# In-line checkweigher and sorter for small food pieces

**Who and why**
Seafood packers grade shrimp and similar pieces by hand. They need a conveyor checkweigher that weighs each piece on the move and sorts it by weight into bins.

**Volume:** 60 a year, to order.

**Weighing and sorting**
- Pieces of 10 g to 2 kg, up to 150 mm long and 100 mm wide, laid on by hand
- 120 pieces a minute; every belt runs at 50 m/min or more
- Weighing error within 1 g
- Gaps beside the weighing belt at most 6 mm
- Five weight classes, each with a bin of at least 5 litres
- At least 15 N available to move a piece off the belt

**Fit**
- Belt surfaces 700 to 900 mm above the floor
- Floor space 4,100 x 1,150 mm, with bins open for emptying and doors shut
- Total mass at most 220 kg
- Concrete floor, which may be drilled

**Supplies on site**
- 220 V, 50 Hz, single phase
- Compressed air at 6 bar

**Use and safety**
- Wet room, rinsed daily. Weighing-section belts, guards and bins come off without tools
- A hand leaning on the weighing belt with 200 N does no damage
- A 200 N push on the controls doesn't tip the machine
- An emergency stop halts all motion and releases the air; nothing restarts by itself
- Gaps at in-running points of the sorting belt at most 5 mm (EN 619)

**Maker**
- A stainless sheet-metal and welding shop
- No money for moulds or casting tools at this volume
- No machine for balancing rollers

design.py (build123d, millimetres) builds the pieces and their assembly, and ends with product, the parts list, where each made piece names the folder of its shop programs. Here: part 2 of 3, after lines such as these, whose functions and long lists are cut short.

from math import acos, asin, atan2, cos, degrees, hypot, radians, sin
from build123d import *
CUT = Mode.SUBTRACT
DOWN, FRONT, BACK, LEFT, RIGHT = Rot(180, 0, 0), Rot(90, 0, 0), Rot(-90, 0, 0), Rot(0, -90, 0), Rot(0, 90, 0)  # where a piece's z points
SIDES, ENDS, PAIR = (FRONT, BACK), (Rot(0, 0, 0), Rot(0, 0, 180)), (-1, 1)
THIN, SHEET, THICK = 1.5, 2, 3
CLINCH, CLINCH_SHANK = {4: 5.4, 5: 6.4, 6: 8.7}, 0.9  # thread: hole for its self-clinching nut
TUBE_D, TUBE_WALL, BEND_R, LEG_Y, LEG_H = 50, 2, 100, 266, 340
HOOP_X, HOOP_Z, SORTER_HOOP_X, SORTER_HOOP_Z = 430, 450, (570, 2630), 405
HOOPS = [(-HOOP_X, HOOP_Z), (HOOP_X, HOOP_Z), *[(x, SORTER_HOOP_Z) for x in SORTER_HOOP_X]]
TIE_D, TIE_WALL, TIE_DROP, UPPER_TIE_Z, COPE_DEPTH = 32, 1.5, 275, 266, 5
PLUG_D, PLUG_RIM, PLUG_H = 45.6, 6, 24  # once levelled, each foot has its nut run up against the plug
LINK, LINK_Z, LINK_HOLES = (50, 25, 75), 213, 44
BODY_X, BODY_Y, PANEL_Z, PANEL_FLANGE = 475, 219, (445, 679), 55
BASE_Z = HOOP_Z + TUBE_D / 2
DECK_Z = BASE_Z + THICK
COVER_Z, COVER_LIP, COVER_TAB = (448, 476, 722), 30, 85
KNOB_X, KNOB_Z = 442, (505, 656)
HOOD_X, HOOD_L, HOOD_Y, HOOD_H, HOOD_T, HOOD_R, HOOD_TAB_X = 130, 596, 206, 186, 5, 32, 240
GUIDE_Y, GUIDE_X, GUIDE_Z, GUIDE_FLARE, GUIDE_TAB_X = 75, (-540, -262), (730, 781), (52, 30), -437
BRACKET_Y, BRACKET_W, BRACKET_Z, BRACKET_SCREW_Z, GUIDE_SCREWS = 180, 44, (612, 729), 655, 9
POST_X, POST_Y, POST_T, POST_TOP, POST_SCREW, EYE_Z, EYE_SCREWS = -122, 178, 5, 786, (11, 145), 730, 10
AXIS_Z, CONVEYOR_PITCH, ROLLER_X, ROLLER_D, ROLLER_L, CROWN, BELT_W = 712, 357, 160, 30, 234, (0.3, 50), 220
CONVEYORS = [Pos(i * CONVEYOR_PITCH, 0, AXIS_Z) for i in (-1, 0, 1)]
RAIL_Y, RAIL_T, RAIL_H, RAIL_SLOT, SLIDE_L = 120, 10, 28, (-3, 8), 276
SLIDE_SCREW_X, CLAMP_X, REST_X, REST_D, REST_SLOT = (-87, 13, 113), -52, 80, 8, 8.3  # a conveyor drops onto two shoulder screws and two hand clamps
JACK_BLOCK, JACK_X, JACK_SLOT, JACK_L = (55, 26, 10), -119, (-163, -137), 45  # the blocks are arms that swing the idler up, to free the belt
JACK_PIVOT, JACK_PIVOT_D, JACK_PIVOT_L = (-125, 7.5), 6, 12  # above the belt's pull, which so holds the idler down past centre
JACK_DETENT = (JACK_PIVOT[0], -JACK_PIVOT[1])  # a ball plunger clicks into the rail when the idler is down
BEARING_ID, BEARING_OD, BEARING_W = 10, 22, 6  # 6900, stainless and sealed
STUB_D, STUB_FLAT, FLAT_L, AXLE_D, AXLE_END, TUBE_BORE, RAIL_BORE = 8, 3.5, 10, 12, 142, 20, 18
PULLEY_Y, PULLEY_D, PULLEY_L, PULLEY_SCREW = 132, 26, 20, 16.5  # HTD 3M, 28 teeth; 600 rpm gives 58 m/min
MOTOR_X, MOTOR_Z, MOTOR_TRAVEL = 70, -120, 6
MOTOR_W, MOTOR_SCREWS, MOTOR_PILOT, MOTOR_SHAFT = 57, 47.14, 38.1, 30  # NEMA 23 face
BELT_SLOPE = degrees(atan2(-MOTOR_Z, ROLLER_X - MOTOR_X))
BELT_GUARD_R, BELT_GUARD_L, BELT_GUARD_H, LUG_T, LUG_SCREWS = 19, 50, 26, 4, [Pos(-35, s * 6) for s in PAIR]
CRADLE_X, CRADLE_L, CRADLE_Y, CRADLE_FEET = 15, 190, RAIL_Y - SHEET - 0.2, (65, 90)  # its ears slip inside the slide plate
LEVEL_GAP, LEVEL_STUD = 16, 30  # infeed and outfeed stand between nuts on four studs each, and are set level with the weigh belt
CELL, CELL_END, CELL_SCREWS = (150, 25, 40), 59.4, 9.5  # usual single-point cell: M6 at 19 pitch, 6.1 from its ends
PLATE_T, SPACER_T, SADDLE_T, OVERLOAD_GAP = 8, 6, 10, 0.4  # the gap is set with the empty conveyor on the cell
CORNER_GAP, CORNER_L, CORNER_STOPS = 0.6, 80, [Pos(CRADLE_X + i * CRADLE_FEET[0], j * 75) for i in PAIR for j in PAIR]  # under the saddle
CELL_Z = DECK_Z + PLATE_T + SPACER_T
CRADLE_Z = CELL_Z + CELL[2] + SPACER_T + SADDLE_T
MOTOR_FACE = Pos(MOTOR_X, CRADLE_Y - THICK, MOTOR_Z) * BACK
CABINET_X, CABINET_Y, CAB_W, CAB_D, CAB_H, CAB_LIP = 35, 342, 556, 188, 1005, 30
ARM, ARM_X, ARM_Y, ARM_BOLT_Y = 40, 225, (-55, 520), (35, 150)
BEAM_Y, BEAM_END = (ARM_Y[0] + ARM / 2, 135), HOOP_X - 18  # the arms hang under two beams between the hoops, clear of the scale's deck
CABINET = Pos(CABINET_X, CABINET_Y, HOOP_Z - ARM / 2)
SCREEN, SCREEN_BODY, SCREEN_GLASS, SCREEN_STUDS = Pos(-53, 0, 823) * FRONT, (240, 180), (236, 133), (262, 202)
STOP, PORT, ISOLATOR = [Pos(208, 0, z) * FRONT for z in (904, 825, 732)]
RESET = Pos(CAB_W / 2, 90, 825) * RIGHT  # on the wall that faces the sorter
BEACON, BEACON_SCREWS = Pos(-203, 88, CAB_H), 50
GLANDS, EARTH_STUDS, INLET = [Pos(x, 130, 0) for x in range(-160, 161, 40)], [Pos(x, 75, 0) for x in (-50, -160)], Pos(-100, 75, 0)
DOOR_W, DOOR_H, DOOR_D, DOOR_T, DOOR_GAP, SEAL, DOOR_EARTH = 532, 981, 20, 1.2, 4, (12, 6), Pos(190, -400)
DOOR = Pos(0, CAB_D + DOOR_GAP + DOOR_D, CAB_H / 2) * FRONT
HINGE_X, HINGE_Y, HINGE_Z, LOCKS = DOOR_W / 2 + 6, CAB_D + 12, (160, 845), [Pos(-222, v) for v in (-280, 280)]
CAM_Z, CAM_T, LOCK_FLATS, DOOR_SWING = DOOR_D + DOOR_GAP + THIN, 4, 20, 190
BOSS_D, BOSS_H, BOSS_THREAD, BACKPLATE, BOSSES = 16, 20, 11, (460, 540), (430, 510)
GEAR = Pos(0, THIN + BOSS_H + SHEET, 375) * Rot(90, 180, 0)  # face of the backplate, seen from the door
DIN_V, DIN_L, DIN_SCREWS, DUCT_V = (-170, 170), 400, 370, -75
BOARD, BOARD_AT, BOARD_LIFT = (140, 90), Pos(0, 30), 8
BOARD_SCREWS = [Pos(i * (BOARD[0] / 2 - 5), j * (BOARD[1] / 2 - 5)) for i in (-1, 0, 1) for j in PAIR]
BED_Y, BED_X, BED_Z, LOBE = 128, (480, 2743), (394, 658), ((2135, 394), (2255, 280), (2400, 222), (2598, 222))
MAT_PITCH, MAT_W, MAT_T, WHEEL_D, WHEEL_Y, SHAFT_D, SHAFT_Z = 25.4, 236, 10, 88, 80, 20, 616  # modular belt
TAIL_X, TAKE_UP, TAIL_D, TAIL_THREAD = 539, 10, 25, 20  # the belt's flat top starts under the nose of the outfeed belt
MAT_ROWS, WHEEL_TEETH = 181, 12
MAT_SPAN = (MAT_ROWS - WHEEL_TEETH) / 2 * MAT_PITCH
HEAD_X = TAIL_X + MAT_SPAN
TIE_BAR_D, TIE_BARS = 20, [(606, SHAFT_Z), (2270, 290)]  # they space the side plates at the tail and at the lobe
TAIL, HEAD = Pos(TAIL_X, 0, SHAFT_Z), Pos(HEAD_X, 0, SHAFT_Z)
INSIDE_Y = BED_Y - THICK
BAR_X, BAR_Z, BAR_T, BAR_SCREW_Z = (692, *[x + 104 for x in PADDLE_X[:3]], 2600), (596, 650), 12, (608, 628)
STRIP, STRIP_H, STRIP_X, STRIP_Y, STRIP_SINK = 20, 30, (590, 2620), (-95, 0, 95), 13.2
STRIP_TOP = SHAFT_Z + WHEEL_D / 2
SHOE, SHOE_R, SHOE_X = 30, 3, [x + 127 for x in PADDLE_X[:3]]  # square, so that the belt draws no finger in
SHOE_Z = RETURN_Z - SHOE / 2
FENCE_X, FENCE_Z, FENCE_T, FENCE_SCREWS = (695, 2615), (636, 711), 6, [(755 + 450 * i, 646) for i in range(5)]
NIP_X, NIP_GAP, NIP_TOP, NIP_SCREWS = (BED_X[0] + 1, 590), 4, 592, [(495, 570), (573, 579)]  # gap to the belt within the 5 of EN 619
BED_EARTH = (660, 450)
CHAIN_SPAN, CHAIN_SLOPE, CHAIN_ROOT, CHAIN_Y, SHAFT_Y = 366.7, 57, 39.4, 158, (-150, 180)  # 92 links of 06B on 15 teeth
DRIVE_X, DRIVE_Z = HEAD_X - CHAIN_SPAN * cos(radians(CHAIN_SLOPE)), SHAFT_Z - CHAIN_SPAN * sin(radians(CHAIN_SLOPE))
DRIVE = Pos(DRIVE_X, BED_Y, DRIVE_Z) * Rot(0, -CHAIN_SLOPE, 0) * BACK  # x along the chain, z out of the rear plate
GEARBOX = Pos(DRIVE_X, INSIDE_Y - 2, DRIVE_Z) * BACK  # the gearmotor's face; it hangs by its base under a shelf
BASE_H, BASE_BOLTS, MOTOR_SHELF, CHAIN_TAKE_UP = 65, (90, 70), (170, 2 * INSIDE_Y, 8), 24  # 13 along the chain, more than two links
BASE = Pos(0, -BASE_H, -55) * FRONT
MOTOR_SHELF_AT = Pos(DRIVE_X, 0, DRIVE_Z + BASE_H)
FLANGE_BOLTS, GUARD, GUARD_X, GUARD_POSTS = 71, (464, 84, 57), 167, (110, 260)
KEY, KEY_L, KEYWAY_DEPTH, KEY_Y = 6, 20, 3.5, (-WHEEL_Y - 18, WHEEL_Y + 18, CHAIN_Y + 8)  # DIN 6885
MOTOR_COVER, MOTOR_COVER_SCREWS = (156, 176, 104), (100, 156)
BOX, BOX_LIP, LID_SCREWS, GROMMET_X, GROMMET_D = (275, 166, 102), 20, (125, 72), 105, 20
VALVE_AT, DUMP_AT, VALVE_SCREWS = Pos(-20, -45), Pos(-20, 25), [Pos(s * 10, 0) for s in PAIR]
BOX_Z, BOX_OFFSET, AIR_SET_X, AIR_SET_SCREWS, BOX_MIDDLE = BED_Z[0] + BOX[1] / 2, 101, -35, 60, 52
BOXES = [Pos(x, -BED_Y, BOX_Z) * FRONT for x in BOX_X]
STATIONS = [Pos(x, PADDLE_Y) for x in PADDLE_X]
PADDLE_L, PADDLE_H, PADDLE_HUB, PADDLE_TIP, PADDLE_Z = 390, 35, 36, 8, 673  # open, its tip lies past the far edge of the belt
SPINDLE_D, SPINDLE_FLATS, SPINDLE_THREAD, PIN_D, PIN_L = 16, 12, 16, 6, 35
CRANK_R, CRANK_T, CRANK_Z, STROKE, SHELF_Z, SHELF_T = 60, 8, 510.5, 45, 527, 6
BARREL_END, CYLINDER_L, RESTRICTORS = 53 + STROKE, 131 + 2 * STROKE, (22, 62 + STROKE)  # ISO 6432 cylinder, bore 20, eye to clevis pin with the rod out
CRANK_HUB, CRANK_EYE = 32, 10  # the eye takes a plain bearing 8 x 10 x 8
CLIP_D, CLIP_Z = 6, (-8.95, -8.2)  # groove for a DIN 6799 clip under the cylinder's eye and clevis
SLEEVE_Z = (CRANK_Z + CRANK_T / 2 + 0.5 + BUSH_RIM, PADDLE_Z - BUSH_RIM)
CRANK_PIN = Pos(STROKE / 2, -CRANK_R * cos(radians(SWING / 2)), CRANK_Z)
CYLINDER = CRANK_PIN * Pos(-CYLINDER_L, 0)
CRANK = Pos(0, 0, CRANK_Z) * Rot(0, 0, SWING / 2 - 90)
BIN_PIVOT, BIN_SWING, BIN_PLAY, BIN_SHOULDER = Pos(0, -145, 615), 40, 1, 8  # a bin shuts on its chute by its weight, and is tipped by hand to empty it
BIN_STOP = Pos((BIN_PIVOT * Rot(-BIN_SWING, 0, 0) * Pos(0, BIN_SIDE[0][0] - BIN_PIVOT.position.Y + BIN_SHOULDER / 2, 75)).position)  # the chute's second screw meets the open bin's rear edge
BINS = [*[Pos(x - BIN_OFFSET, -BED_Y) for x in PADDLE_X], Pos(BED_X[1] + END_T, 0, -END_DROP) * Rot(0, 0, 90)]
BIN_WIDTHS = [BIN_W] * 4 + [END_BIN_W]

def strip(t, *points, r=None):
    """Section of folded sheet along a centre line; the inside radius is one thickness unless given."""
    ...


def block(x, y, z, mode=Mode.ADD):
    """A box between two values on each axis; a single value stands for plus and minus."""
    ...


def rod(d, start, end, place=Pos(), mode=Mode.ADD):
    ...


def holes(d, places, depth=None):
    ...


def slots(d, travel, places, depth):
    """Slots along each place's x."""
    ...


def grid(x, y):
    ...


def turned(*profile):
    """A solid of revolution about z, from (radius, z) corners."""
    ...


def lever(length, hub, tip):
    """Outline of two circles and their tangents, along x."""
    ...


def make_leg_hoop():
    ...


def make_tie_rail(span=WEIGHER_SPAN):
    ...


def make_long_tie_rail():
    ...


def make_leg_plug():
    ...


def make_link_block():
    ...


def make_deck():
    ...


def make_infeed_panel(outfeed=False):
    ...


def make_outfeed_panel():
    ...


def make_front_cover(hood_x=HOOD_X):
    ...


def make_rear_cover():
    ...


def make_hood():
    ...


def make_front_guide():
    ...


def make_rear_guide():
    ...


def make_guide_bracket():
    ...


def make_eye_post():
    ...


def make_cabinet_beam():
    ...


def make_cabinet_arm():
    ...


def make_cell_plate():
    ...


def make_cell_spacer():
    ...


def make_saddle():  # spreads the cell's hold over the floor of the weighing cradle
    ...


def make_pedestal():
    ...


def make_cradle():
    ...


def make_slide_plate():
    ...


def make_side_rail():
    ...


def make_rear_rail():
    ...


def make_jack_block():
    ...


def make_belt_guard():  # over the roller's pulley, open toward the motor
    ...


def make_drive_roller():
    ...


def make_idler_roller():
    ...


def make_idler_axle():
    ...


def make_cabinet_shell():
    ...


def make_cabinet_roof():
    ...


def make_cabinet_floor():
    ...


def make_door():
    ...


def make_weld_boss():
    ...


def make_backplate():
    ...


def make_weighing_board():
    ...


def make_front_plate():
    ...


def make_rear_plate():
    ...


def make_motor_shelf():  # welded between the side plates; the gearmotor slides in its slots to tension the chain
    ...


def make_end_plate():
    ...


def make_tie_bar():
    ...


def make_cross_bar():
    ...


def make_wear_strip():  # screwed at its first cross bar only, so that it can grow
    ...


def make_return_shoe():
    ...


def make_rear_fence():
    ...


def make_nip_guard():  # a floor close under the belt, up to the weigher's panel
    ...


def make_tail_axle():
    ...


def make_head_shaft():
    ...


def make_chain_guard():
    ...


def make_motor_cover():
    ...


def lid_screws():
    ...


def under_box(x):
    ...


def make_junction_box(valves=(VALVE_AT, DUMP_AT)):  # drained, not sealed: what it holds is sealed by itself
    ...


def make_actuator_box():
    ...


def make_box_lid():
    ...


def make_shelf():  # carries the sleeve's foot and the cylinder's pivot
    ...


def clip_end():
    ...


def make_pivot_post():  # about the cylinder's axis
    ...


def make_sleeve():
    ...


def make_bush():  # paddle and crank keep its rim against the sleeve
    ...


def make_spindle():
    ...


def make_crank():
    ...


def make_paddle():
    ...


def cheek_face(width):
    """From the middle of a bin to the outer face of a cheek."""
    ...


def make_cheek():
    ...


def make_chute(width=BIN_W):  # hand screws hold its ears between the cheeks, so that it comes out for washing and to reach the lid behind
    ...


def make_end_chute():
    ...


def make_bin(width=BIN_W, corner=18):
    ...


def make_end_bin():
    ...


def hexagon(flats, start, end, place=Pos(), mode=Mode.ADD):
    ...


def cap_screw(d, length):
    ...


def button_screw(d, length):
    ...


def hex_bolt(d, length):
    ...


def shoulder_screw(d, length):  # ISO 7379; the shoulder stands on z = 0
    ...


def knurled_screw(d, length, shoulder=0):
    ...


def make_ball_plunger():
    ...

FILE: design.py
def make_wing_screw():  # DIN 316, M6 x 10
    with BuildPart() as piece:
        with BuildSketch(Plane.XZ):
            for turn in (32, 148):
                add(Pos(0, 4) * Rot(0, 0, turn) * lever(13, 6, 10))
        extrude(amount=1.2, both=True)
        add(turned((0, -10), (3, -10), (3, 0), (6.5, 0), (5, 8), (0, 8)))
    return piece.part


def set_screw(d, length):
    with BuildPart() as piece:
        rod(d, -length, 0)
        hexagon(d / 2, -2, 0, mode=CUT)
    return piece.part


def nut(d, flats, high):
    with BuildPart() as piece:
        hexagon(flats, 0, high)
        holes(d, [Pos()])
    return piece.part


def ring(bore, outside, high, z=0):
    return turned((bore / 2, z), (outside / 2, z), (outside / 2, z + high), (bore / 2, z + high))


def pin(d, length):
    return turned((0, 0), (d / 2, 0), (d / 2, length), (0, length))


def lock_nut(d, flats, high, collar):
    with BuildPart() as piece:
        add(nut(d, flats, high))
        add(ring(d, flats - 1, collar, high))
    return piece.part


def clinch_nut(d):
    body, high = {4: (7.9, 2), 5: (8.7, 2), 6: (11, 4)}[d]
    return turned((d / 2, -CLINCH_SHANK), (CLINCH[d] / 2, -CLINCH_SHANK), (CLINCH[d] / 2, 0), (body / 2, 0), (body / 2, high), (d / 2, high))


def make_grommet():
    r = GROMMET_D / 2
    return turned((r - 3, -2), (r + 2, -2), (r + 2, 0), (r, 0), (r, SHEET), (r + 1, SHEET), (r - 1, 5), (r - 3, 5))


def make_e_clip():
    with BuildPart() as piece:
        add(ring(CLIP_D, 12, 0.7))
        block((0, 6), 2.6, 1, CUT)
    return piece.part


def make_key():
    with BuildPart() as piece:
        with BuildSketch():
            SlotOverall(KEY_L, KEY)
        extrude(amount=KEY)
    return piece.part


# Bought units; their own seals and insides are left out
def make_foot_pad():  # anchored to the floor through its two holes; its ball joint is drawn fast
    with BuildPart() as piece:
        add(turned((0, 0), (50, 0), (50, 7), (44, 13), (18, 24), (0, 24)))
        for s in PAIR:
            rod(17, 0, 22, Pos(0, s * 35))
        holes(9, [Pos(0, s * 35) for s in PAIR])
    return piece.part


def make_foot_stem():
    with BuildPart() as piece:
        rod(16, 24, 150)
        hexagon(17, 28, 40)
    return piece.part


def make_star_knob():
    with BuildPart() as piece:
        with BuildSketch(Plane.XY.offset(30)) as star:
            Circle(25)
            with PolarLocations(30, 4):
                Circle(16, mode=CUT)
            fillet(star.vertices(), 2)
        extrude(amount=14)
        add(turned((0, -10), (3, -10), (3, 0), (8, 0), (9, 30), (0, 30)))
        rod(14, 43, 44, mode=CUT)
    return piece.part


def make_load_cell():
    with BuildPart() as piece:
        Box(*CELL)
        slots(22, 36, [FRONT], CELL[1])
        holes(6, [Pos(s * CELL_END + t * CELL_SCREWS, 0, s * CELL[2] / 2) for s in PAIR for t in PAIR], 17)  # M6
    return piece.part


def make_photo_eye():
    with BuildPart() as piece:
        block(5.5, 15.5, (-20, 0))
        rod(7, -21, -20, Pos(0, 8))
        holes(3, [Pos(0, s * EYE_SCREWS) for s in PAIR], 9)  # M3
    return piece.part


def make_belt_motor():
    with BuildPart() as piece:
        with BuildSketch():
            RectangleRounded(MOTOR_W, MOTOR_W, 4)
        extrude(amount=-45)
        rod(MOTOR_W - 1, -100, -45)
        rod(MOTOR_PILOT, 0, 1.6)
        holes(4, grid(MOTOR_SCREWS, MOTOR_SCREWS), 12)  # M4
        holes(STUB_D + 0.1, [Pos()], 20)
    return piece.part


def make_belt_motor_shaft():
    with BuildPart() as piece:
        rod(STUB_D, -20, MOTOR_SHAFT)
        block((STUB_FLAT, STUB_D), STUB_D, (MOTOR_SHAFT - 20, MOTOR_SHAFT), CUT)
    return piece.part


def make_pulley():
    with BuildPart() as piece:
        add(turned((4, 0), (15, 0), (15, 1), (PULLEY_D / 2, 1), (PULLEY_D / 2, 12), (15, 12), (15, 13), (9, 13), (9, PULLEY_L), (4, PULLEY_L)))
        rod(4, 0, 9, Pos(0, 0, PULLEY_SCREW) * RIGHT, CUT)  # M4
    return piece.part


def band(span, inside, t, width, tracks=(), track=(0, 0)):
    """An endless belt or chain round two wheels on the x axis; sprocket teeth run in its tracks."""
    with BuildPart() as piece:
        with BuildSketch():
            SlotCenterToCenter(span, inside + 2 * t)
            SlotCenterToCenter(span, inside, mode=CUT)
        extrude(amount=width / 2, both=True)
        for z in tracks:
            slots(inside + 2 * track[1], span, [Pos(0, 0, z)], track[0] / 2)
    return piece.part


def make_modular_belt():  # hinge seams and rod ends on the top run only
    rows = [i * MAT_PITCH - MAT_SPAN / 2 for i in range(int(MAT_SPAN / MAT_PITCH) + 1)]
    with BuildPart() as piece:
        add(band(MAT_SPAN, WHEEL_D, MAT_T, MAT_W, (-WHEEL_Y, WHEEL_Y), (7, 5)))
        with Locations(*[(x, WHEEL_D / 2 + MAT_T) for x in rows]):
            Box(1, 2, MAT_W, mode=CUT)
        holes(4.5, [Pos(x, WHEEL_D / 2 + MAT_T / 2, MAT_W / 2) for x in rows], 4)
    return piece.part


def sprocket(root, teeth, tooth_h, width, hub_end, keyed=True):
    with BuildPart() as piece:
        with BuildSketch():
            with PolarLocations(root / 2, teeth):
                Ellipse(tooth_h, 0.06 * root)
        extrude(amount=2.6, both=True)
        rod(root, -width / 2, width / 2)
        rod(36, 0, hub_end)
        holes(SHAFT_D, [Pos()])
        if keyed:
            block((0, SHAFT_D / 2 + 2.8), KEY / 2, hub_end, CUT)
            rod(5, 0, 18, Pos(0, 0, hub_end - 7) * RIGHT, CUT)  # M5
    return piece.part


def make_bearing_housing():  # compact two-bolt unit of size 004
    with BuildPart() as piece:
        with BuildSketch():
            for turn in (0, 180):
                add(lever(FLANGE_BOLTS / 2, 55, 19), rotation=turn)
        extrude(amount=8)
        rod(48, 0, 15)
        holes(28, [Pos()])
        holes(10, [Pos(s * FLANGE_BOLTS / 2, 0) for s in PAIR])
    return piece.part


def make_bearing_insert():
    with BuildPart() as piece:
        add(ring(SHAFT_D, 27.9, 20, 1))
        rod(4, 0, 14, Pos(0, 0, 17.5) * RIGHT, CUT)  # M4
    return piece.part


def make_gearmotor():
    with BuildPart() as piece:
        add(turned((0, 0), (60, 0), (60, -110), (55, -110), (55, -260), (60, -260), (60, -320), (50, -330), (0, -330)))
        block(55, (-BASE_H, 0), (-105, -5))
        block((-90, 0), 35, (-185, -115))  # terminal box
        holes(8, [BASE * p for p in grid(*BASE_BOLTS)], 20)  # M8
        holes(SHAFT_D + 0.1, [Pos()], 30)
    return piece.part


def make_gearmotor_shaft():
    with BuildPart() as piece:
        rod(SHAFT_D, -30, SHAFT_Y[1] - INSIDE_Y)
        slots(KEY, KEY_L - KEY, [Pos(SHAFT_D / 2, 0, KEY_Y[2] - INSIDE_Y) * RIGHT], KEYWAY_DEPTH)
    return piece.part


def make_guard_post():
    with BuildPart() as piece:
        rod(6, -8, 0)
        hexagon(10, 0, GUARD[2] - SHEET)
        holes(6, [Pos(0, 0, GUARD[2] - SHEET)], 14)
    return piece.part

def make_cylinder():
    with BuildPart() as piece:
        rod(22, 12, BARREL_END + 38, RIGHT)
        rod(27, 12, 32, RIGHT)
        rod(27, BARREL_END, BARREL_END + 18, RIGHT)
        rod(20, BARREL_END - 10 - STROKE, BARREL_END, RIGHT, CUT)
        rod(8.1, BARREL_END, CYLINDER_L, RIGHT, CUT)
        rod(20, -8, 8)
        block((0, 12), 10, 8)
        holes(8, [Pos()])
        for x in RESTRICTORS:
            rod(10, 12, 26, Pos(x, 0) * DOWN)
    return piece.part


def make_piston_rod():  # with its ISO 8140 clevis
    with BuildPart() as piece:
        rod(19.9, BARREL_END - 10, BARREL_END, RIGHT)
        rod(8, BARREL_END, CYLINDER_L - 32, RIGHT)
        block((CYLINDER_L - 32, CYLINDER_L + 10), 8, 8)
        block((CYLINDER_L - 16, CYLINDER_L + 10), 8, CRANK_T / 2 + 0.3, CUT)
        holes(8, [Pos(CYLINDER_L, 0)])
    return piece.part


def make_valve(ports=(-18, 0, 18)):  # it exhausts into its box; without ports, the body of the socket block
    with BuildPart() as piece:
        block((-28, 72), 13.5, (0, 18))
        for x in ports:
            rod(10, 0, 24, Pos(x, 0, 9) * BACK)
        holes(4.5, VALVE_SCREWS)
    return piece.part


def make_air_set():
    with BuildPart() as piece:
        block(50, 22, (-38, 0))
        for s in PAIR:
            add(Pos(s * 25, 0) * turned((0, -38), (21, -38), (21, -80), (15, -88), (3, -88), (3, -94), (0, -94)))
        rod(30, 0, 36, Pos(25, 0, -22) * FRONT)  # gauge
        rod(12, -62, 62, Pos(0, 0, -20) * RIGHT)
        holes(5, [Pos(s * AIR_SET_SCREWS / 2, 0) for s in PAIR], 12)  # M5
    return piece.part


def make_touch_screen():
    with BuildPart() as piece:
        with BuildSketch():
            RectangleRounded(284, 224, 7)
        extrude(amount=6)
        chamfer(piece.edges().group_by(Axis.Z)[-1], 2)
        block(SCREEN_GLASS[0] / 2 + 1, SCREEN_GLASS[1] / 2 + 1, (3, 6), CUT)
        block(SCREEN_BODY[0] / 2, SCREEN_BODY[1] / 2, (-35, 0))
        holes(4, [Pos(-112, 84, 6)], 0.5)  # power lamp
        for place in grid(*SCREEN_STUDS):
            rod(4, -10, 0, place)
    return piece.part


def make_isolator_plate():
    with BuildPart() as piece:
        with BuildSketch():
            RectangleRounded(67, 67, 5)
        extrude(amount=12)
        rod(22, -16, 0)
        block(1.4, (10, 12.8), (-1.2, 0))  # key
        holes(10.1, [Pos(0, 0, 12)], 10)
    return piece.part


def make_isolator_knob():
    with BuildPart() as piece:
        add(turned((0, 2), (5, 2), (5, 12.3), (32, 12.3), (31, 26), (27, 26), (27, 20), (0, 20)))
        with BuildSketch(Plane.XY.offset(20)):
            SlotOverall(60, 12)
        extrude(amount=20, taper=4)
    return piece.part


def make_switch_block():
    with BuildPart() as piece:
        block(24, 24, (0, 60))
        holes(22, [Pos()], 18)  # M22 x 1.5
    return piece.part


def make_port():
    with BuildPart() as piece:
        add(turned((0, -20), (11, -20), (11, 0), (16, 0), (16, 4), (14, 4), (14, 22), (5, 22), (5, 25), (0, 25)))
        holes(3, [Pos(0, 0, 24) * p for p in PolarLocations(14.5, 10)], 14)
    return piece.part


def make_beacon():
    with BuildPart() as piece:
        with BuildSketch():
            RectangleRounded(66, 66, 8)
        extrude(amount=10)
        add(turned((0, 10), (21, 10), (11, 46), (9, 46), (9, 58), (24, 58), (31, 118), (0, 118)))
        for turn in (0, 90):  # ribs
            with BuildSketch(Rot(0, 0, turn) * FRONT):
                Polygon((-27, 10), (27, 10), (12, 44), (-12, 44), align=None)
            extrude(amount=1.5, both=True)
        holes(4.5, grid(BEACON_SCREWS, BEACON_SCREWS), 10)
        holes(12, [Pos()], 58)
        holes(GROMMET_D + 4, [Pos()], 6)
        holes(50, [Pos(0, 0, 118)], 10)  # M50 x 1.5
    return piece.part


def make_door_seal():
    with BuildPart() as piece:
        with BuildSketch(Plane.XY.offset(DOOR_D + DOOR_GAP)):  # on the cabinet's lips; the door's rim presses into it
            RectangleRounded(DOOR_W + 5, DOOR_H + 5, 2)
            RectangleRounded(DOOR_W + 5 - 2 * SEAL[0], DOOR_H + 5 - 2 * SEAL[0], 2, mode=CUT)
        extrude(amount=-SEAL[1])
    return piece.part


def hinge_half(upper):
    with BuildPart() as piece:
        rod(10, *((0.2, 40) if upper else (-40, 0)))
        block(*(((-6, 0), 3, (0.2, 40)) if upper else (3, (CAB_D - HINGE_Y, 0), (-40, 0))))
        holes(6.1 if upper else 6, [Pos()])
    return piece.part


def make_lock_housing():
    with BuildPart() as piece:
        rod(22, 0, CAM_Z - 0.5)
        block(LOCK_FLATS / 2, 12, CAM_Z, Mode.INTERSECT)
        rod(28, -4, 0)
        holes(10.1, [Pos()])
    return piece.part


def make_lock_cam():
    with BuildPart() as piece:
        with BuildSketch(Plane.XY.offset(CAM_Z)):
            add(lever(28, 22, 14), rotation=180)
        extrude(amount=CAM_T)
        underside = piece.faces().sort_by(Axis.Z)[0]
        chamfer(underside.edges(), 4.5, 3, reference=underside)  # ramp that draws the door in
        block(3.55, 3.55, 2 * CAM_Z, CUT)
    return piece.part


def make_lock_barrel():
    with BuildPart() as piece:
        rod(10, -4, CAM_Z)
        block(4, 4, (-10, -4))
        block(3.5, 3.5, (CAM_Z, CAM_Z + CAM_T - 0.2))
        holes(5, [Pos(0, 0, CAM_Z + CAM_T)], 10)  # M5
    return piece.part


def make_din_rail():  # EN 60715, 35 x 7.5
    with BuildPart() as piece:
        with BuildSketch(Plane.YZ):
            add(strip(1, (-17.5, 7), (-13, 7), (-13, 0.5), (13, 0.5), (13, 7), (17.5, 7), r=0.5))
        extrude(amount=DIN_L / 2, both=True)
        holes(4.5, [Pos(s * DIN_SCREWS / 2, 0) for s in PAIR])
    return piece.part


def din_unit(width, high, deep):
    with BuildPart() as piece:
        block(width / 2, high / 2, (3, 0.7 * deep))
        block(width / 2, high / 4, (3, deep))
        block(width, 17.5, (6.5, 7.5), CUT)
        block(width, 16, (0, 7.5), CUT)
    return piece.part


def make_duct():
    with BuildPart() as piece:
        block(DIN_L / 2, 15, (0, 40))
        block(DIN_L, 13.5, (1.5, 40), CUT)
        with Locations((0, 0, 26)), GridLocations(20, 1, 19, 1):
            Box(8, 30, 28, mode=CUT)
        holes(4.5, [Pos(s * DIN_SCREWS / 2, 0) for s in PAIR])
    return piece.part


# Place, width, height and depth of what stands on the DIN rails
BREAKER, FILTER, SUPPLY, CONTACTOR, INVERTER = [(Pos(u, DIN_V[0]), size) for u, size in (
    (160, (36, 82, 72)), (100, (45, 90, 70)), (25, (86, 125, 129)), (-50, (45, 78, 86)), (-130, (72, 130, 120)))]
TERMINALS, RELAY = (Pos(135, DIN_V[1]), (100, 46, 46)), (Pos(55, DIN_V[1]), (22.5, 100, 115))
DRIVES, DRIVE_SIZE = [Pos(u, DIN_V[1]) for u in (-140, -70, 0)], (45, 100, 80)

if __name__ == "__main__":
    def each(places, piece):
        return [place * piece for place in places]

    def at(*levels):
        """Every combination of places, one from each level."""
        places = [Pos()]
        for level in levels:
            places = [a * b for a in places for b in (level if isinstance(level, (list, tuple)) else [level])]
        return places

    def c(name, count=1, group=0):
        """Names of copies: the first so many, or a later group of as many."""
        return [f"{name}-{group * count + k + 1}" for k in range(count)]

    def one(name, i=0):
        return c(name, 1, i)[0]

    def clinch(d, hosts, screws, grip):
        """Size, sheet and place of the nut behind each screw; the screws are dealt evenly among the sheets."""
        return [(d, hosts[k * len(hosts) // len(screws)], screw * Pos(0, 0, -grip) * DOWN) for k, screw in enumerate(screws)]

    rails = at(CONVEYORS, SIDES)
    idlers, drivers = at(CONVEYORS, Pos(-ROLLER_X, 0)), at(CONVEYORS, Pos(ROLLER_X, 0))
    idler_bearings, drive_bearings = at(idlers, SIDES, Pos(0, 0, ROLLER_L / 2 - BEARING_W)), at(drivers, SIDES, Pos(0, 0, RAIL_Y))
    pulleys = at(CONVEYORS, [Pos(ROLLER_X, PULLEY_Y) * BACK, MOTOR_FACE * Pos(0, 0, MOTOR_SHAFT) * DOWN])  # on the motor, hub first
    outer_ring, inner_ring = ring(13.9, BEARING_OD, BEARING_W), ring(BEARING_ID, 13.8, BEARING_W)
    rail_face, bed_face, legs = RAIL_Y + RAIL_T, Pos(0, 0, BED_Y), [Pos(x, s * LEG_Y) for x, _ in HOOPS for s in PAIR]
    jack_y, belt_guards = rail_face + JACK_PIVOT_L - JACK_BLOCK[2] / 2, at(drivers, BACK, Pos(0, 0, rail_face))
    jack_pivots = at(CONVEYORS, Pos(JACK_PIVOT[0], 0, JACK_PIVOT[1]), SIDES, Pos(0, 0, rail_face))
    posts, brackets = at(Pos(POST_X, 0), ENDS), [Pos(0, s * BRACKET_Y) for s in PAIR]
    eyes = at(posts, Pos(0, POST_Y - POST_T, EYE_Z) * Rot(90, 180, 0))
    gear, arm_bolts = CABINET * GEAR, [CABINET * Pos(s * ARM_X, y) for s in PAIR for y in ARM_BOLT_Y]
    locks, hinges = at(CABINET * DOOR, LOCKS), [CABINET * Pos(HINGE_X, HINGE_Y, z) for z in HINGE_Z]
    head_wheels, flange_bearings = at(HEAD, SIDES, Pos(0, 0, WHEEL_Y)), at(HEAD, SIDES, bed_face)
    chain_wheels = [HEAD * BACK * Pos(0, 0, CHAIN_Y), DRIVE * Pos(0, 0, CHAIN_Y - BED_Y)]
    motor_cover = Pos(DRIVE_X, -BED_Y - MOTOR_COVER[2], DRIVE_Z) * BACK * Rot(0, 0, 90)
    earths = [*at(CABINET, EARTH_STUDS), CABINET * DOOR * DOOR_EARTH, Pos(BED_EARTH[0], INSIDE_Y, BED_EARTH[1]) * BACK]
    fence_screws = [Pos(x, BED_Y + FENCE_T, z) * BACK for x, z in FENCE_SCREWS]
    valves, air_set = at([*at(BOXES, VALVE_AT), BOXES[0] * DUMP_AT], Pos(0, 0, SHEET)), BOXES[1] * under_box(AIR_SET_X)
    base_bolts = at(GEARBOX * BASE * Pos(0, 0, MOTOR_SHELF[2]), grid(*BASE_BOLTS))
    tie_bars = [Pos(x, 0, z) for x, z in TIE_BARS]
    axle_washers, nip_screws = at([TAIL, *tie_bars], SIDES, bed_face), at([Pos(x, 0, z) for x, z in NIP_SCREWS], SIDES, bed_face)
    cheeks = [place * Pos(s * (cheek_face(w) - THICK / 2), 0) for place, w in zip(BINS, BIN_WIDTHS) for s in PAIR]
    bin_screws = [screw for place, w in zip(BINS, BIN_WIDTHS) for screw in at(place, [BIN_PIVOT, BIN_STOP], [LEFT, RIGHT], Pos(0, 0, cheek_face(w)))]
    knobs = at(ENDS, [Pos(s * KNOB_X, -BODY_Y - SHEET, z) for s in PAIR for z in KNOB_Z], FRONT)
    bracket_screws = at(brackets, Pos(-BODY_X - THICK, 0, BRACKET_SCREW_Z) * LEFT)
    guide_screws = at(brackets, [Pos(GUIDE_TAB_X, s * GUIDE_SCREWS, BRACKET_Z[1] + THICK) for s in PAIR])
    post_screws = at(posts, [Pos(s * POST_SCREW[0], POST_SCREW[1], DECK_Z + POST_T) for s in PAIR])
    cradle_feet = at(CONVEYORS, Pos(CRADLE_X, 0, CRADLE_Z - AXIS_Z), grid(2 * CRADLE_FEET[0], 2 * CRADLE_FEET[1]))
    level_feet = cradle_feet[:4] + cradle_feet[8:]
    cradle_ears = at(rails, [Pos(x, 0, CRADLE_Y) for x in (CLAMP_X, REST_X)])
    beacon_screws = at(CABINET * BEACON * Pos(0, 0, 10), grid(BEACON_SCREWS, BEACON_SCREWS))
    gear_screws = [gear * Pos(s * DIN_SCREWS / 2, v) for v in (*DIN_V, DUCT_V) for s in PAIR]
    guard_posts, flange_bolts = [DRIVE * Pos(x, 0) for x in GUARD_POSTS], at(flange_bearings, [Pos(s * FLANGE_BOLTS / 2, 0) for s in PAIR])
    cover_screws = at(motor_cover * Pos(0, 0, MOTOR_COVER[2] + THICK), grid(*MOTOR_COVER_SCREWS))
    box_screws, valve_screws = at(BOXES, Pos(0, 0, BOX[2] + SHEET), lid_screws()), at(valves, Pos(0, 0, 18), VALVE_SCREWS)
    clinched = [
        *clinch(6, ["Infeed panel-1", "Outfeed panel-1", "Outfeed panel-1", "Infeed panel-1"], knobs, SHEET + THICK),
        *clinch(6, ["Infeed panel-1"], bracket_screws, 2 * THICK), *clinch(5, c("Guide bracket", 2), guide_screws, 2 * THICK),
        *clinch(5, ["Deck-1"], post_screws, POST_T + THICK), *clinch(5, ["Nip guard-1"], nip_screws, THICK + SHEET),
        *clinch(6, c("Cradle", 3), cradle_ears, THICK), *clinch(4, ["Cabinet roof-1"], beacon_screws, 10 + SHEET),
        *clinch(4, ["Backplate-1"], gear_screws, SHEET), *clinch(6, ["Rear plate-1"], fence_screws, FENCE_T + THICK),
        *clinch(6, ["Rear plate-1"], guard_posts, THICK), *clinch(4, ["Motor cover-1"], cover_screws, THICK + SHEET),
        *clinch(4, ["Junction box-1", *c("Actuator box", 4)], box_screws, 2 * SHEET), *clinch(4, ["Front plate-1"], valve_screws, 18 + SHEET + THICK),
        *clinch(5, [*c("Chute", 4), "End chute-1"], bin_screws, THICK + SHEET)]

    assembly = Compound(children=[
        *each([Pos(x, 0, z) for x, z in HOOPS], make_leg_hoop()),  # Leg hoop
        *each([Pos(0, -LEG_Y, HOOP_Z - TIE_DROP), Pos(0, LEG_Y, HOOP_Z - TIE_DROP), Pos(0, LEG_Y, UPPER_TIE_Z)], make_tie_rail()),  # Tie rail
        *each([Pos(sum(SORTER_HOOP_X) / 2, s * LEG_Y, SORTER_HOOP_Z - TIE_DROP) for s in PAIR], make_long_tie_rail()),  # Long tie rail
        *each([Pos(x, s * LEG_Y, z - LEG_H) for x, z in HOOPS for s in PAIR], make_leg_plug()),  # Leg plug
        *each([Pos(HOOP_X, s * (LEG_Y - TUBE_D / 2 - LINK[1] / 2), LINK_Z) for s in PAIR], make_link_block()),  # Link block
        *each(legs, make_foot_pad()),  # Foot pad
        *each(legs, make_foot_stem()),  # Foot stem
        *each([Pos(x, s * LEG_Y, z - LEG_H - PLUG_RIM) * DOWN for x, z in HOOPS for s in PAIR], nut(16, 24, 14.8)),  # Foot nut
        make_deck(),  # Deck-1
        make_infeed_panel(),  # Infeed panel-1
        ENDS[1] * make_outfeed_panel(),  # Outfeed panel-1
        *each([Pos(0, y, HOOP_Z) * Rot(0, 0, 90) for y in BEAM_Y], make_cabinet_beam()),  # Cabinet beam
        *each([Pos(CABINET_X + s * ARM_X, 0, HOOP_Z - ARM) for s in PAIR], make_cabinet_arm()),  # Cabinet arm
        make_front_cover(),  # Front cover-1
        ENDS[1] * make_rear_cover(),  # Rear cover-1
        *each(knobs, make_star_knob()),  # Star knob
        Pos(HOOD_X, 0, COVER_Z[2]) * make_hood(),  # Hood-1
        make_front_guide(),  # Front guide-1
        make_rear_guide(),  # Rear guide-1
        *each(brackets, make_guide_bracket()),  # Guide bracket
        *each(bracket_screws, make_wing_screw()),  # Bracket screw
        *each(guide_screws, cap_screw(5, 8)),  # Guide screw
        *each(posts, make_eye_post()),  # Eye post
        *each(post_screws, cap_screw(5, 10)),  # Post screw
        *each(eyes, make_photo_eye()),
        *each(at(eyes, [Pos(0, s * EYE_SCREWS, POST_T) for s in PAIR]), cap_screw(3, 12)),  # Eye screw

        Pos(0, 0, DECK_Z) * make_cell_plate(),  # Cell plate-1
        *each([Pos(-CELL_END, 0, CELL_Z - SPACER_T), Pos(CELL_END, 0, CELL_Z + CELL[2])], make_cell_spacer()),  # Cell spacer
        Pos(CRADLE_X, 0, CRADLE_Z) * make_saddle(),  # Saddle-1
        Pos(0, 0, CELL_Z + CELL[2] / 2) * make_load_cell(),  # Load cell-1
        *each([Pos(s * CELL_SCREWS - CELL_END, 0, BASE_Z) * DOWN for s in PAIR], cap_screw(6, 30)),  # Lower cell screw
        *each([Pos(s * CELL_SCREWS + CELL_END, 0, CRADLE_Z + THICK) for s in PAIR], cap_screw(6, 30)),  # Upper cell screw
        Pos(CELL_END, 0, CELL_Z - OVERLOAD_GAP - 30) * DOWN * hex_bolt(6, 30),  # Overload screw-1
        Pos(CELL_END, 0, BASE_Z) * DOWN * nut(6, 10, 5.2),  # Overload nut-1

        *each(at(CORNER_STOPS, Pos(0, 0, CRADLE_Z - SADDLE_T - CORNER_GAP - CORNER_L) * DOWN), hex_bolt(8, CORNER_L)),  # Corner stop
        *each(at(CORNER_STOPS, Pos(0, 0, BASE_Z) * DOWN), nut(8, 13, 6.8)),  # Corner nut
        *each(at(CONVEYORS[::2], Pos(CRADLE_X, 0, DECK_Z - AXIS_Z)), make_pedestal()),  # Pedestal
        *each(CONVEYORS, make_cradle()),  # Cradle
        *each(at(cradle_feet[4:8], Pos(0, 0, THICK)), cap_screw(6, 12)),  # Pedestal screw
        *each(at(level_feet, Pos(0, 0, -LEVEL_GAP - THICK)), pin(6, LEVEL_STUD)),  # Level stud
        *each(at([Pos(), Pos(0, 0, THICK + 5.2)], level_feet, DOWN), nut(6, 10, 5.2)),  # Level nut
        *each(CONVEYORS, make_slide_plate()),  # Slide plate
        *each(at(rails[::2], Pos(0, 0, RAIL_Y)), make_side_rail()),  # Side rail
        *each(at(rails[1::2], Pos(0, 0, RAIL_Y)), make_rear_rail()),  # Rear rail
        *each(at(rails, [Pos(x, 0, rail_face) for x in SLIDE_SCREW_X]), button_screw(4, 16)),  # Rail screw
        *each(at(rails, [Pos(x, 0, RAIL_Y - SHEET) * DOWN for x in SLIDE_SCREW_X]), nut(4, 7, 3.2)),  # Rail nut
        *each(at(cradle_ears[1::2], Pos(0, 0, CLINCH_SHANK - THICK)), shoulder_screw(REST_D, 16)),  # Cradle screw
        *each(at(rails, Pos(CLAMP_X, 0, rail_face)), knurled_screw(6, 20)),  # Deck clamp
        *each(at(CONVEYORS, [Pos(0, s * jack_y) for s in PAIR], FRONT), make_jack_block()),  # Jack block
        *each(jack_pivots, ring(6.4, 12, 1.6)),  # Block washer
        *each(jack_pivots, shoulder_screw(JACK_PIVOT_D, JACK_PIVOT_L)),  # Block screw
        *each(at(CONVEYORS, Pos(JACK_DETENT[0], 0, JACK_DETENT[1]), SIDES, Pos(0, 0, jack_y + JACK_BLOCK[2] / 2)), make_ball_plunger()),  # Ball plunger
        *each(at(rails, Pos(STUB_D / 2 + JACK_L - ROLLER_X, 0, jack_y) * RIGHT), hex_bolt(4, JACK_L)),  # Jack screw
        *each(at(rails, Pos(JACK_X, 0, jack_y) * RIGHT), nut(4, 7, 3.2)),  # Jack nut
        *each(at(drivers, BACK), make_drive_roller()),  # Drive roller
        *each(at(idlers, BACK), make_idler_roller()),  # Idler roller
        *each(at(idlers, BACK), make_idler_axle()),  # Idler axle
        *each(drive_bearings, outer_ring),  # Drive outer ring
        *each(drive_bearings, inner_ring),  # Drive inner ring
        *each(idler_bearings, outer_ring),  # Idler outer ring
        *each(idler_bearings, inner_ring),  # Idler inner ring
        *each(at(CONVEYORS, FRONT), band(2 * ROLLER_X, ROLLER_D, 1, BELT_W)),  # Flat belt
        *each(at(CONVEYORS, MOTOR_FACE), make_belt_motor()),  # Belt motor
        *each(at(CONVEYORS, MOTOR_FACE), make_belt_motor_shaft()),  # Belt motor shaft
        *each(at(CONVEYORS, MOTOR_FACE * Pos(0, 0, THICK), grid(MOTOR_SCREWS, MOTOR_SCREWS)), cap_screw(4, 12)),  # Motor screw
        *each(pulleys, make_pulley()),  # Pulley
        *each(at(pulleys, Pos(STUB_FLAT + 5, 0, PULLEY_SCREW) * RIGHT), set_screw(4, 5)),  # Pulley screw
        *each(at(CONVEYORS, Pos((ROLLER_X + MOTOR_X) / 2, PULLEY_Y + 6.5, MOTOR_Z / 2) * FRONT * Rot(0, 0, BELT_SLOPE)),
              band(hypot(ROLLER_X - MOTOR_X, MOTOR_Z), PULLEY_D, 1.5, 9)),  # Toothed belt
        *each(belt_guards, make_belt_guard()),  # Belt guard
        *each(at(belt_guards, Pos(0, 0, LUG_T), LUG_SCREWS), cap_screw(3, 12)),  # Lug screw

        CABINET * make_cabinet_shell(),  # Cabinet shell-1
        CABINET * make_cabinet_roof(),  # Cabinet roof-1
        CABINET * make_cabinet_floor(),  # Cabinet floor-1
        *each(at(arm_bolts, Pos(0, 0, -SHEET) * DOWN), cap_screw(8, 16)),  # Cabinet bolt
        *each(at(arm_bolts, Pos(0, 0, SHEET)), ring(8.4, 24, 2)),  # Cabinet washer
        *each(at(arm_bolts, Pos(0, 0, SHEET + 2)), lock_nut(8, 13, 6.8, 2.4)),  # Cabinet nut
        CABINET * DOOR * make_door(),  # Door-1
        CABINET * DOOR * make_door_seal(),  # Door seal-1
        *each(hinges, hinge_half(False)),  # Cabinet knuckle
        *each(hinges, hinge_half(True)),  # Door knuckle
        *each(hinges, turned((0, -38), (3, -38), (3, 40.4), (5, 40.4), (5, 43), (0, 44))),  # Hinge pin
        *each(locks, make_lock_housing()),  # Lock housing
        *each(locks, make_lock_barrel()),  # Lock barrel
        *each(locks, make_lock_cam()),  # Lock cam
        *each(at(locks, Pos(0, 0, CAM_Z + CAM_T)), button_screw(5, 8)),  # Cam screw
        *each([*at(locks, Pos(0, 0, DOOR_T)), *at(CABINET, [STOP, PORT, RESET], Pos(0, 0, -THIN) * DOWN), CABINET * INLET * Pos(0, 0, SHEET)], nut(22, 27, 5)),  # Panel nut
        CABINET * SCREEN * make_touch_screen(),  # Touch screen-1
        CABINET * SCREEN * Pos(0, 0, 4) * Box(*SCREEN_GLASS, 2),  # Screen glass-1
        *each(at(CABINET * SCREEN, grid(*SCREEN_STUDS), Pos(0, 0, -THIN) * DOWN), nut(4, 7, 3.2)),  # Screen nut
        CABINET * STOP * turned((0, -45), (11, -45), (11, 0), (32, 0), (32, 2), (15, 2), (15, 14), (8.05, 14), (8.05, 2), (0, 2)),  # Stop switch-1
        CABINET * STOP * turned((0, 6), (8, 6), (8, 18), (20, 20), (20, 29), (16, 32), (0, 33)),  # Stop button-1
        CABINET * RESET * turned((0, -45), (11, -45), (11, 0), (14.5, 0), (14.5, 11), (11.05, 11), (11.05, 2), (0, 2)),  # Reset switch-1
        CABINET * RESET * Pos(0, 0, 6) * pin(22, 5),  # Reset button-1
        CABINET * PORT * make_port(),  # Data port-1
        CABINET * ISOLATOR * make_isolator_plate(),  # Isolator switch-1
        CABINET * ISOLATOR * make_isolator_knob(),  # Isolator knob-1
        CABINET * ISOLATOR * Pos(0, 0, -THIN) * DOWN * make_switch_block(),  # Isolator contacts-1
        CABINET * BEACON * make_beacon(),  # Beacon base-1
        CABINET * BEACON * turned((0, 110), (25, 110), (25, 118), (31, 118), (25, 200), (22, 203), (0, 203)),  # Beacon lamp-1
        *each(beacon_screws, button_screw(4, 16)),  # Beacon screw
        *each(at(CABINET, GLANDS, DOWN), turned((5, -8), (8, -8), (8, 0), (10.6, 0), (10.6, 20), (7.6, 25), (5, 25))),  # Cable gland
        *each(at(CABINET, GLANDS, Pos(0, 0, SHEET)), nut(16, 22, 5)),  # Gland nut
        CABINET * INLET * DOWN * turned((0, -22), (11, -22), (11, 0), (15, 0), (15, 4), (12, 4), (12, 18), (9, 18), (9, 6), (0, 6)),  # Mains inlet-1
        *each(earths, pin(6, 16)),  # Earth stud
        *each([stud * Pos(0, 0, t) for stud, t in zip(earths, (SHEET, SHEET, DOOR_T, THICK))], nut(6, 10, 5.2)),  # Earth nut
        *each(at(gear * Pos(0, 0, -SHEET - BOSS_H), grid(*BOSSES)), make_weld_boss()),  # Weld boss
        gear * make_backplate(),  # Backplate-1
        *each(at(gear, grid(*BOSSES)), cap_screw(6, 10)),  # Backplate screw
        *each([gear * Pos(0, v) for v in DIN_V], make_din_rail()),  # DIN rail
        gear * Pos(0, DUCT_V) * make_duct(),  # Wiring duct-1
        *each([*at(gear_screws[:4], Pos(0, 0, 1)), *at(gear_screws[4:], Pos(0, 0, 1.5))], button_screw(4, 6)),  # Gear screw
        gear * BREAKER[0] * din_unit(*BREAKER[1]),  # Breaker-1
        gear * FILTER[0] * din_unit(*FILTER[1]),  # Mains filter-1
        gear * SUPPLY[0] * din_unit(*SUPPLY[1]),  # Power supply-1
        gear * CONTACTOR[0] * din_unit(*CONTACTOR[1]),  # Contactor-1
        gear * INVERTER[0] * din_unit(*INVERTER[1]),  # Inverter-1
        gear * TERMINALS[0] * din_unit(*TERMINALS[1]),  # Terminal row-1
        gear * RELAY[0] * din_unit(*RELAY[1]),  # Safety relay-1
        *each(at(gear, DRIVES), din_unit(*DRIVE_SIZE)),  # Motor drive
        *each(at(gear * BOARD_AT * Pos(0, 0, -SHEET), BOARD_SCREWS), ring(3, 4.2, BOARD_LIFT + SHEET)),  # Standoff
        gear * BOARD_AT * Pos(0, 0, BOARD_LIFT) * make_weighing_board(),  # Weighing board-1
        *each(at(gear * BOARD_AT * Pos(0, 0, BOARD_LIFT + 1.6), BOARD_SCREWS), cap_screw(3, 6)),  # Board screw

        Pos(0, -INSIDE_Y) * FRONT * make_front_plate(),  # Front plate-1
        Pos(0, BED_Y) * FRONT * make_rear_plate(),  # Rear plate-1
        Pos(BED_X[1], 0) * Rot(0, 0, 90) * FRONT * make_end_plate(),  # End plate-1
        MOTOR_SHELF_AT * make_motor_shelf(),  # Motor shelf-1
        *each(at(tie_bars, BACK), make_tie_bar()),  # Tie bar
        *each([Pos(x, 0) for x in BAR_X], make_cross_bar()),  # Cross bar
        *each(at([Pos(x, 0, z) for x in BAR_X for z in BAR_SCREW_Z], SIDES, bed_face), cap_screw(6, 12)),  # Bar screw
        *each([Pos(0, y, STRIP_TOP) for y in STRIP_Y], make_wear_strip()),  # Wear strip
        *each([Pos(BAR_X[0], y, STRIP_TOP - 1) for y in STRIP_Y], turned((0, -35), (2.5, -35), (2.5, -3.1), (5.6, 0), (0, 0))),  # Strip screw
        *each([Pos(x, 0, SHOE_Z) * BACK for x in SHOE_X], make_return_shoe()),  # Return shoe
        *each(at([Pos(x, 0, SHOE_Z) for x in SHOE_X], SIDES, bed_face), cap_screw(6, 20)),  # Shoe screw
        Pos(0, BED_Y + FENCE_T) * FRONT * make_rear_fence(),  # Rear fence-1
        *each(fence_screws, ring(6.4, 12, 1.6)),  # Fence washer
        *each(at(fence_screws, Pos(0, 0, 1.6)), button_screw(6, 16)),  # Fence screw
        make_nip_guard(),  # Nip guard-1
        *each(nip_screws, cap_screw(5, 8)),  # Nip screw
        TAIL * BACK * make_tail_axle(),  # Tail axle-1
        *each(at(TAIL, SIDES, Pos(0, 0, WHEEL_Y)), sprocket(WHEEL_D, WHEEL_TEETH, 4.5, 30, INSIDE_Y - WHEEL_Y - 0.5, keyed=False)),  # Tail sprocket
        *each(axle_washers, ring(10.5, 20, 2)),  # Axle washer
        *each(at(axle_washers, Pos(0, 0, 2)), cap_screw(10, 20)),  # Axle screw
        HEAD * BACK * make_head_shaft(),  # Head shaft-1
        *each(head_wheels, sprocket(WHEEL_D, WHEEL_TEETH, 4.5, 30, 30)),  # Head sprocket
        *each(chain_wheels, sprocket(CHAIN_ROOT, 15, 4.5, 10, 20)),  # Chain sprocket
        *each(at([*[HEAD * BACK * Pos(0, 0, y) for y in KEY_Y], DRIVE * Pos(0, 0, KEY_Y[2] - BED_Y)], Pos(SHAFT_D / 2 - KEYWAY_DEPTH, 0) * RIGHT), make_key()),  # Key
        *each(at([*at(head_wheels, Pos(0, 0, 23)), *at(chain_wheels, Pos(0, 0, 13))], Pos(SHAFT_D / 2 - KEYWAY_DEPTH + KEY + 5, 0) * RIGHT), set_screw(5, 5)),  # Key screw
        *each(flange_bearings, make_bearing_housing()),  # Bearing housing
        *each(flange_bearings, make_bearing_insert()),  # Bearing insert
        *each(at(flange_bearings, Pos(SHAFT_D / 2 + 4, 0, 17.5) * RIGHT), set_screw(4, 4)),  # Insert screw
        *each(at(flange_bolts, Pos(0, 0, -THICK) * DOWN), hex_bolt(8, 20)),  # Housing screw
        *each(at(flange_bolts, Pos(0, 0, 8)), lock_nut(8, 13, 6.8, 2.4)),  # Housing nut
        Pos((TAIL_X + HEAD_X) / 2, 0, SHAFT_Z) * FRONT * make_modular_belt(),  # Modular belt-1
        GEARBOX * make_gearmotor(),  # Gearmotor-1
        DRIVE * Pos(0, 0, -THICK) * make_gearmotor_shaft(),  # Gearmotor shaft-1
        *each(base_bolts, ring(8.4, 16, 1.6)),  # Gearmotor washer
        *each(at(base_bolts, Pos(0, 0, 1.6)), cap_screw(8, 25)),  # Gearmotor bolt
        DRIVE * Pos(CHAIN_SPAN / 2, 0, CHAIN_Y - BED_Y) * band(CHAIN_SPAN, CHAIN_ROOT, 7.5, 13, (0,), (5.8, 5)),  # Roller chain-1
        *each(guard_posts, make_guard_post()),  # Guard post
        DRIVE * Pos(GUARD_X, 0, GUARD[2]) * DOWN * make_chain_guard(),  # Chain guard-1
        *each(at(guard_posts, Pos(0, 0, GUARD[2])), cap_screw(6, 12)),  # Guard screw
        motor_cover * make_motor_cover(),  # Motor cover-1
        *each(cover_screws, cap_screw(4, 8)),  # Cover screw

        BOXES[0] * make_junction_box(),  # Junction box-1
        *each(BOXES[1:], make_actuator_box()),  # Actuator box
        *each(at(BOXES, Pos(0, 0, BOX[2])), make_box_lid()),  # Box lid
        *each(box_screws, cap_screw(4, 6)),  # Lid screw
        *each([*at(BOXES, [under_box(s * GROMMET_X) for s in PAIR]), CABINET * BEACON * Pos(0, 0, -SHEET)], make_grommet()),  # Grommet
        valves[0] * make_valve(()),  # Socket block-1

        *each(valves[1:5], make_valve()),  # Solenoid valve
        valves[5] * make_valve((-18, 18)),  # Dump valve-1
        *each(valve_screws, cap_screw(4, 25)),  # Valve screw
        air_set * make_air_set(),  # Air set-1
        *each([air_set * Pos(s * AIR_SET_SCREWS / 2, 0, SHEET) for s in PAIR], cap_screw(5, 10)),  # Air set screw
        *each(at(STATIONS, Pos(0, 0, SHELF_Z)), make_shelf()),  # Shelf
        *each(at(STATIONS, CYLINDER), make_pivot_post()),  # Pivot post
        *each(STATIONS, make_sleeve()),  # Sleeve
        *each(at(STATIONS, [Pos(0, 0, SLEEVE_Z[0]) * DOWN, Pos(0, 0, SLEEVE_Z[1])]), make_bush()),  # Bush
        *each(STATIONS, make_spindle()),  # Spindle
        *each(at(STATIONS, CRANK), make_crank()),  # Crank
        *each(at(STATIONS, CRANK, DOWN * Pos(0, 0, CRANK_T / 2)), ring(6.4, 18, 1.6)),  # Crank washer
        *each(at(STATIONS, CRANK, DOWN * Pos(0, 0, CRANK_T / 2 + 1.6)), hex_bolt(6, 16)),  # Crank screw
        *each(at(STATIONS, CRANK_PIN), ring(8, CRANK_EYE + 0.04, CRANK_T, -CRANK_T / 2)),  # Crank bush
        *each(at(STATIONS, Pos(0, 0, PADDLE_Z)), make_paddle()),  # Paddle
        *each(at(STATIONS, Pos(0, 0, PADDLE_Z + PADDLE_H / 2) * FRONT), ring(2.5, PIN_D + 0.06, PIN_L, -PIN_L / 2)),  # Cross pin
        *each(at(STATIONS, CYLINDER), make_cylinder()),  # Air cylinder
        *each(at(STATIONS, CYLINDER), make_piston_rod()),  # Piston rod
        *each(at(STATIONS, CRANK_PIN), turned(*clip_end(), (3.95, 8), (6, 8), (6, 11), (0, 11))),  # Clevis pin
        *each(at(STATIONS, [CYLINDER, CRANK_PIN], Pos(0, 0, CLIP_Z[0]) * Rot(0, 0, 90)), make_e_clip()),  # E-clip
        *each(cheeks, make_cheek()),  # Cheek
        *each(BINS[:4], make_chute()),  # Chute
        BINS[4] * make_end_chute(),  # End chute-1
        *each(BINS[:4], make_bin()),  # Bin
        BINS[4] * make_end_bin(),  # End bin-1
        *each(bin_screws, knurled_screw(5, 8, THIN + 2 * BIN_PLAY)),  # Thumb screw

        *each([place for d, _, place in clinched if d == 4], clinch_nut(4)),  # M4 clinch nut
        *each([place for d, _, place in clinched if d == 5], clinch_nut(5)),  # M5 clinch nut
        *each([place for d, _, place in clinched if d == 6], clinch_nut(6)),  # M6 clinch nut
    ])

    X, Y, Z = Vector(1, 0, 0), Vector(0, 1, 0), Vector(0, 0, 1)
    OUT = (-Y, Y)  # out of the front and the rear side
    STEEL, SATIN, BLACK, WHITE, GREY = "stainless steel 304", "stainless steel", "black plastic", "white plastic", "light grey plastic"

    inserts = {}  # sheet: the nuts and studs that are clinched into it on the bench, each with its way out
    mouths = dict(zip(["Motor cover-1", "Junction box-1", *c("Actuator box", 4)], [motor_cover * Pos(0, 0, MOTOR_COVER[2]), *at(BOXES, Pos(0, 0, BOX[2]))]))
    for d in CLINCH:
        for k, (_, host, place) in enumerate(entry for entry in clinched if entry[0] == d):
            way = Plane(place).z_dir
            round_the_lip = [mouths[host].position - place.position, -40 * way] if host in mouths else []
            inserts.setdefault(host, []).append((one(f"M{d} clinch nut", k), [18 * way, *round_the_lip]))
    for k, host in enumerate(("Cabinet floor-1", "Cabinet floor-1", "Door-1", "Rear plate-1")):
        inserts.setdefault(host, []).append((one("Earth stud", k), [-18 * Plane(earths[k]).z_dir]))
    for k, host in enumerate(c("Pedestal", 2)):
        inserts[host] = [(name, [-(LEVEL_STUD + 2) * Z]) for name in c("Level stud", 4, k)]
    inserts["Backplate-1"] += [(name, [-18 * Y]) for name in c("Standoff", 6)]

    def listed(copies):
        return [f"@{name} with inserts" if name in inserts else name for name in ([copies] if isinstance(copies, str) else copies)]

    def put(copies, way=Z, travel=60):
        return {"put": listed(copies), "from": way, "travel": travel}

    def via(copies, *path):
        return {"put": listed(copies), "path": path}

    def group(name, *steps):
        return {"group": name, "steps": steps}

    def made(material, finish, *names):
        return {name: {"folder": name.lower().replace(" ", "_"), "material": material, "finish": finish} for name in names}

    def standard(size, *names):
        return {name: {"bought": size, "finish": SATIN} for name in names}

    def unit(what, finish, material, grams, *threads):
        return {"bought": what, "finish": finish, "material": material, "grams": grams, "threads": threads}

    def thread(d, pitch, start, end, place=Pos(), male=False):
        return {"male": male, "d": d, "pitch": pitch, "from": (place * Pos(0, 0, start)).position, "to": (place * Pos(0, 0, end)).position}

    def hinge(name, place, axis, on="frame", **more):
        return {"name": name, "type": "hinge", "on": on, "moves": name, "at": place.position, "axis": axis, **more}

    FOOT, MOTOR = "bolt-down levelling foot M16 x 125, pad 100", "brushless planetary gearmotor 24 V 30 W, NEMA 23 face, 5:1, 600 rpm"
    GEARMOTOR, FLANGE = "helical gearmotor 220 V 180 W, 186 rpm, IP66, base-mounted, shaft 20", "stainless two-bolt flange bearing, bore 20"
    RAM, HINGE, LOCK = "air cylinder ISO 6432 20 x 45, double-acting, cushioned, with clevis and restrictors", "stainless weld-on hinge 80", "quarter-turn lock, hole 22"
    HMI, ESTOP = "touch screen 10 inch 24 V 10 W, RS485, IP65 front", "emergency stop switch 22, latching, 2 NC, IP65"
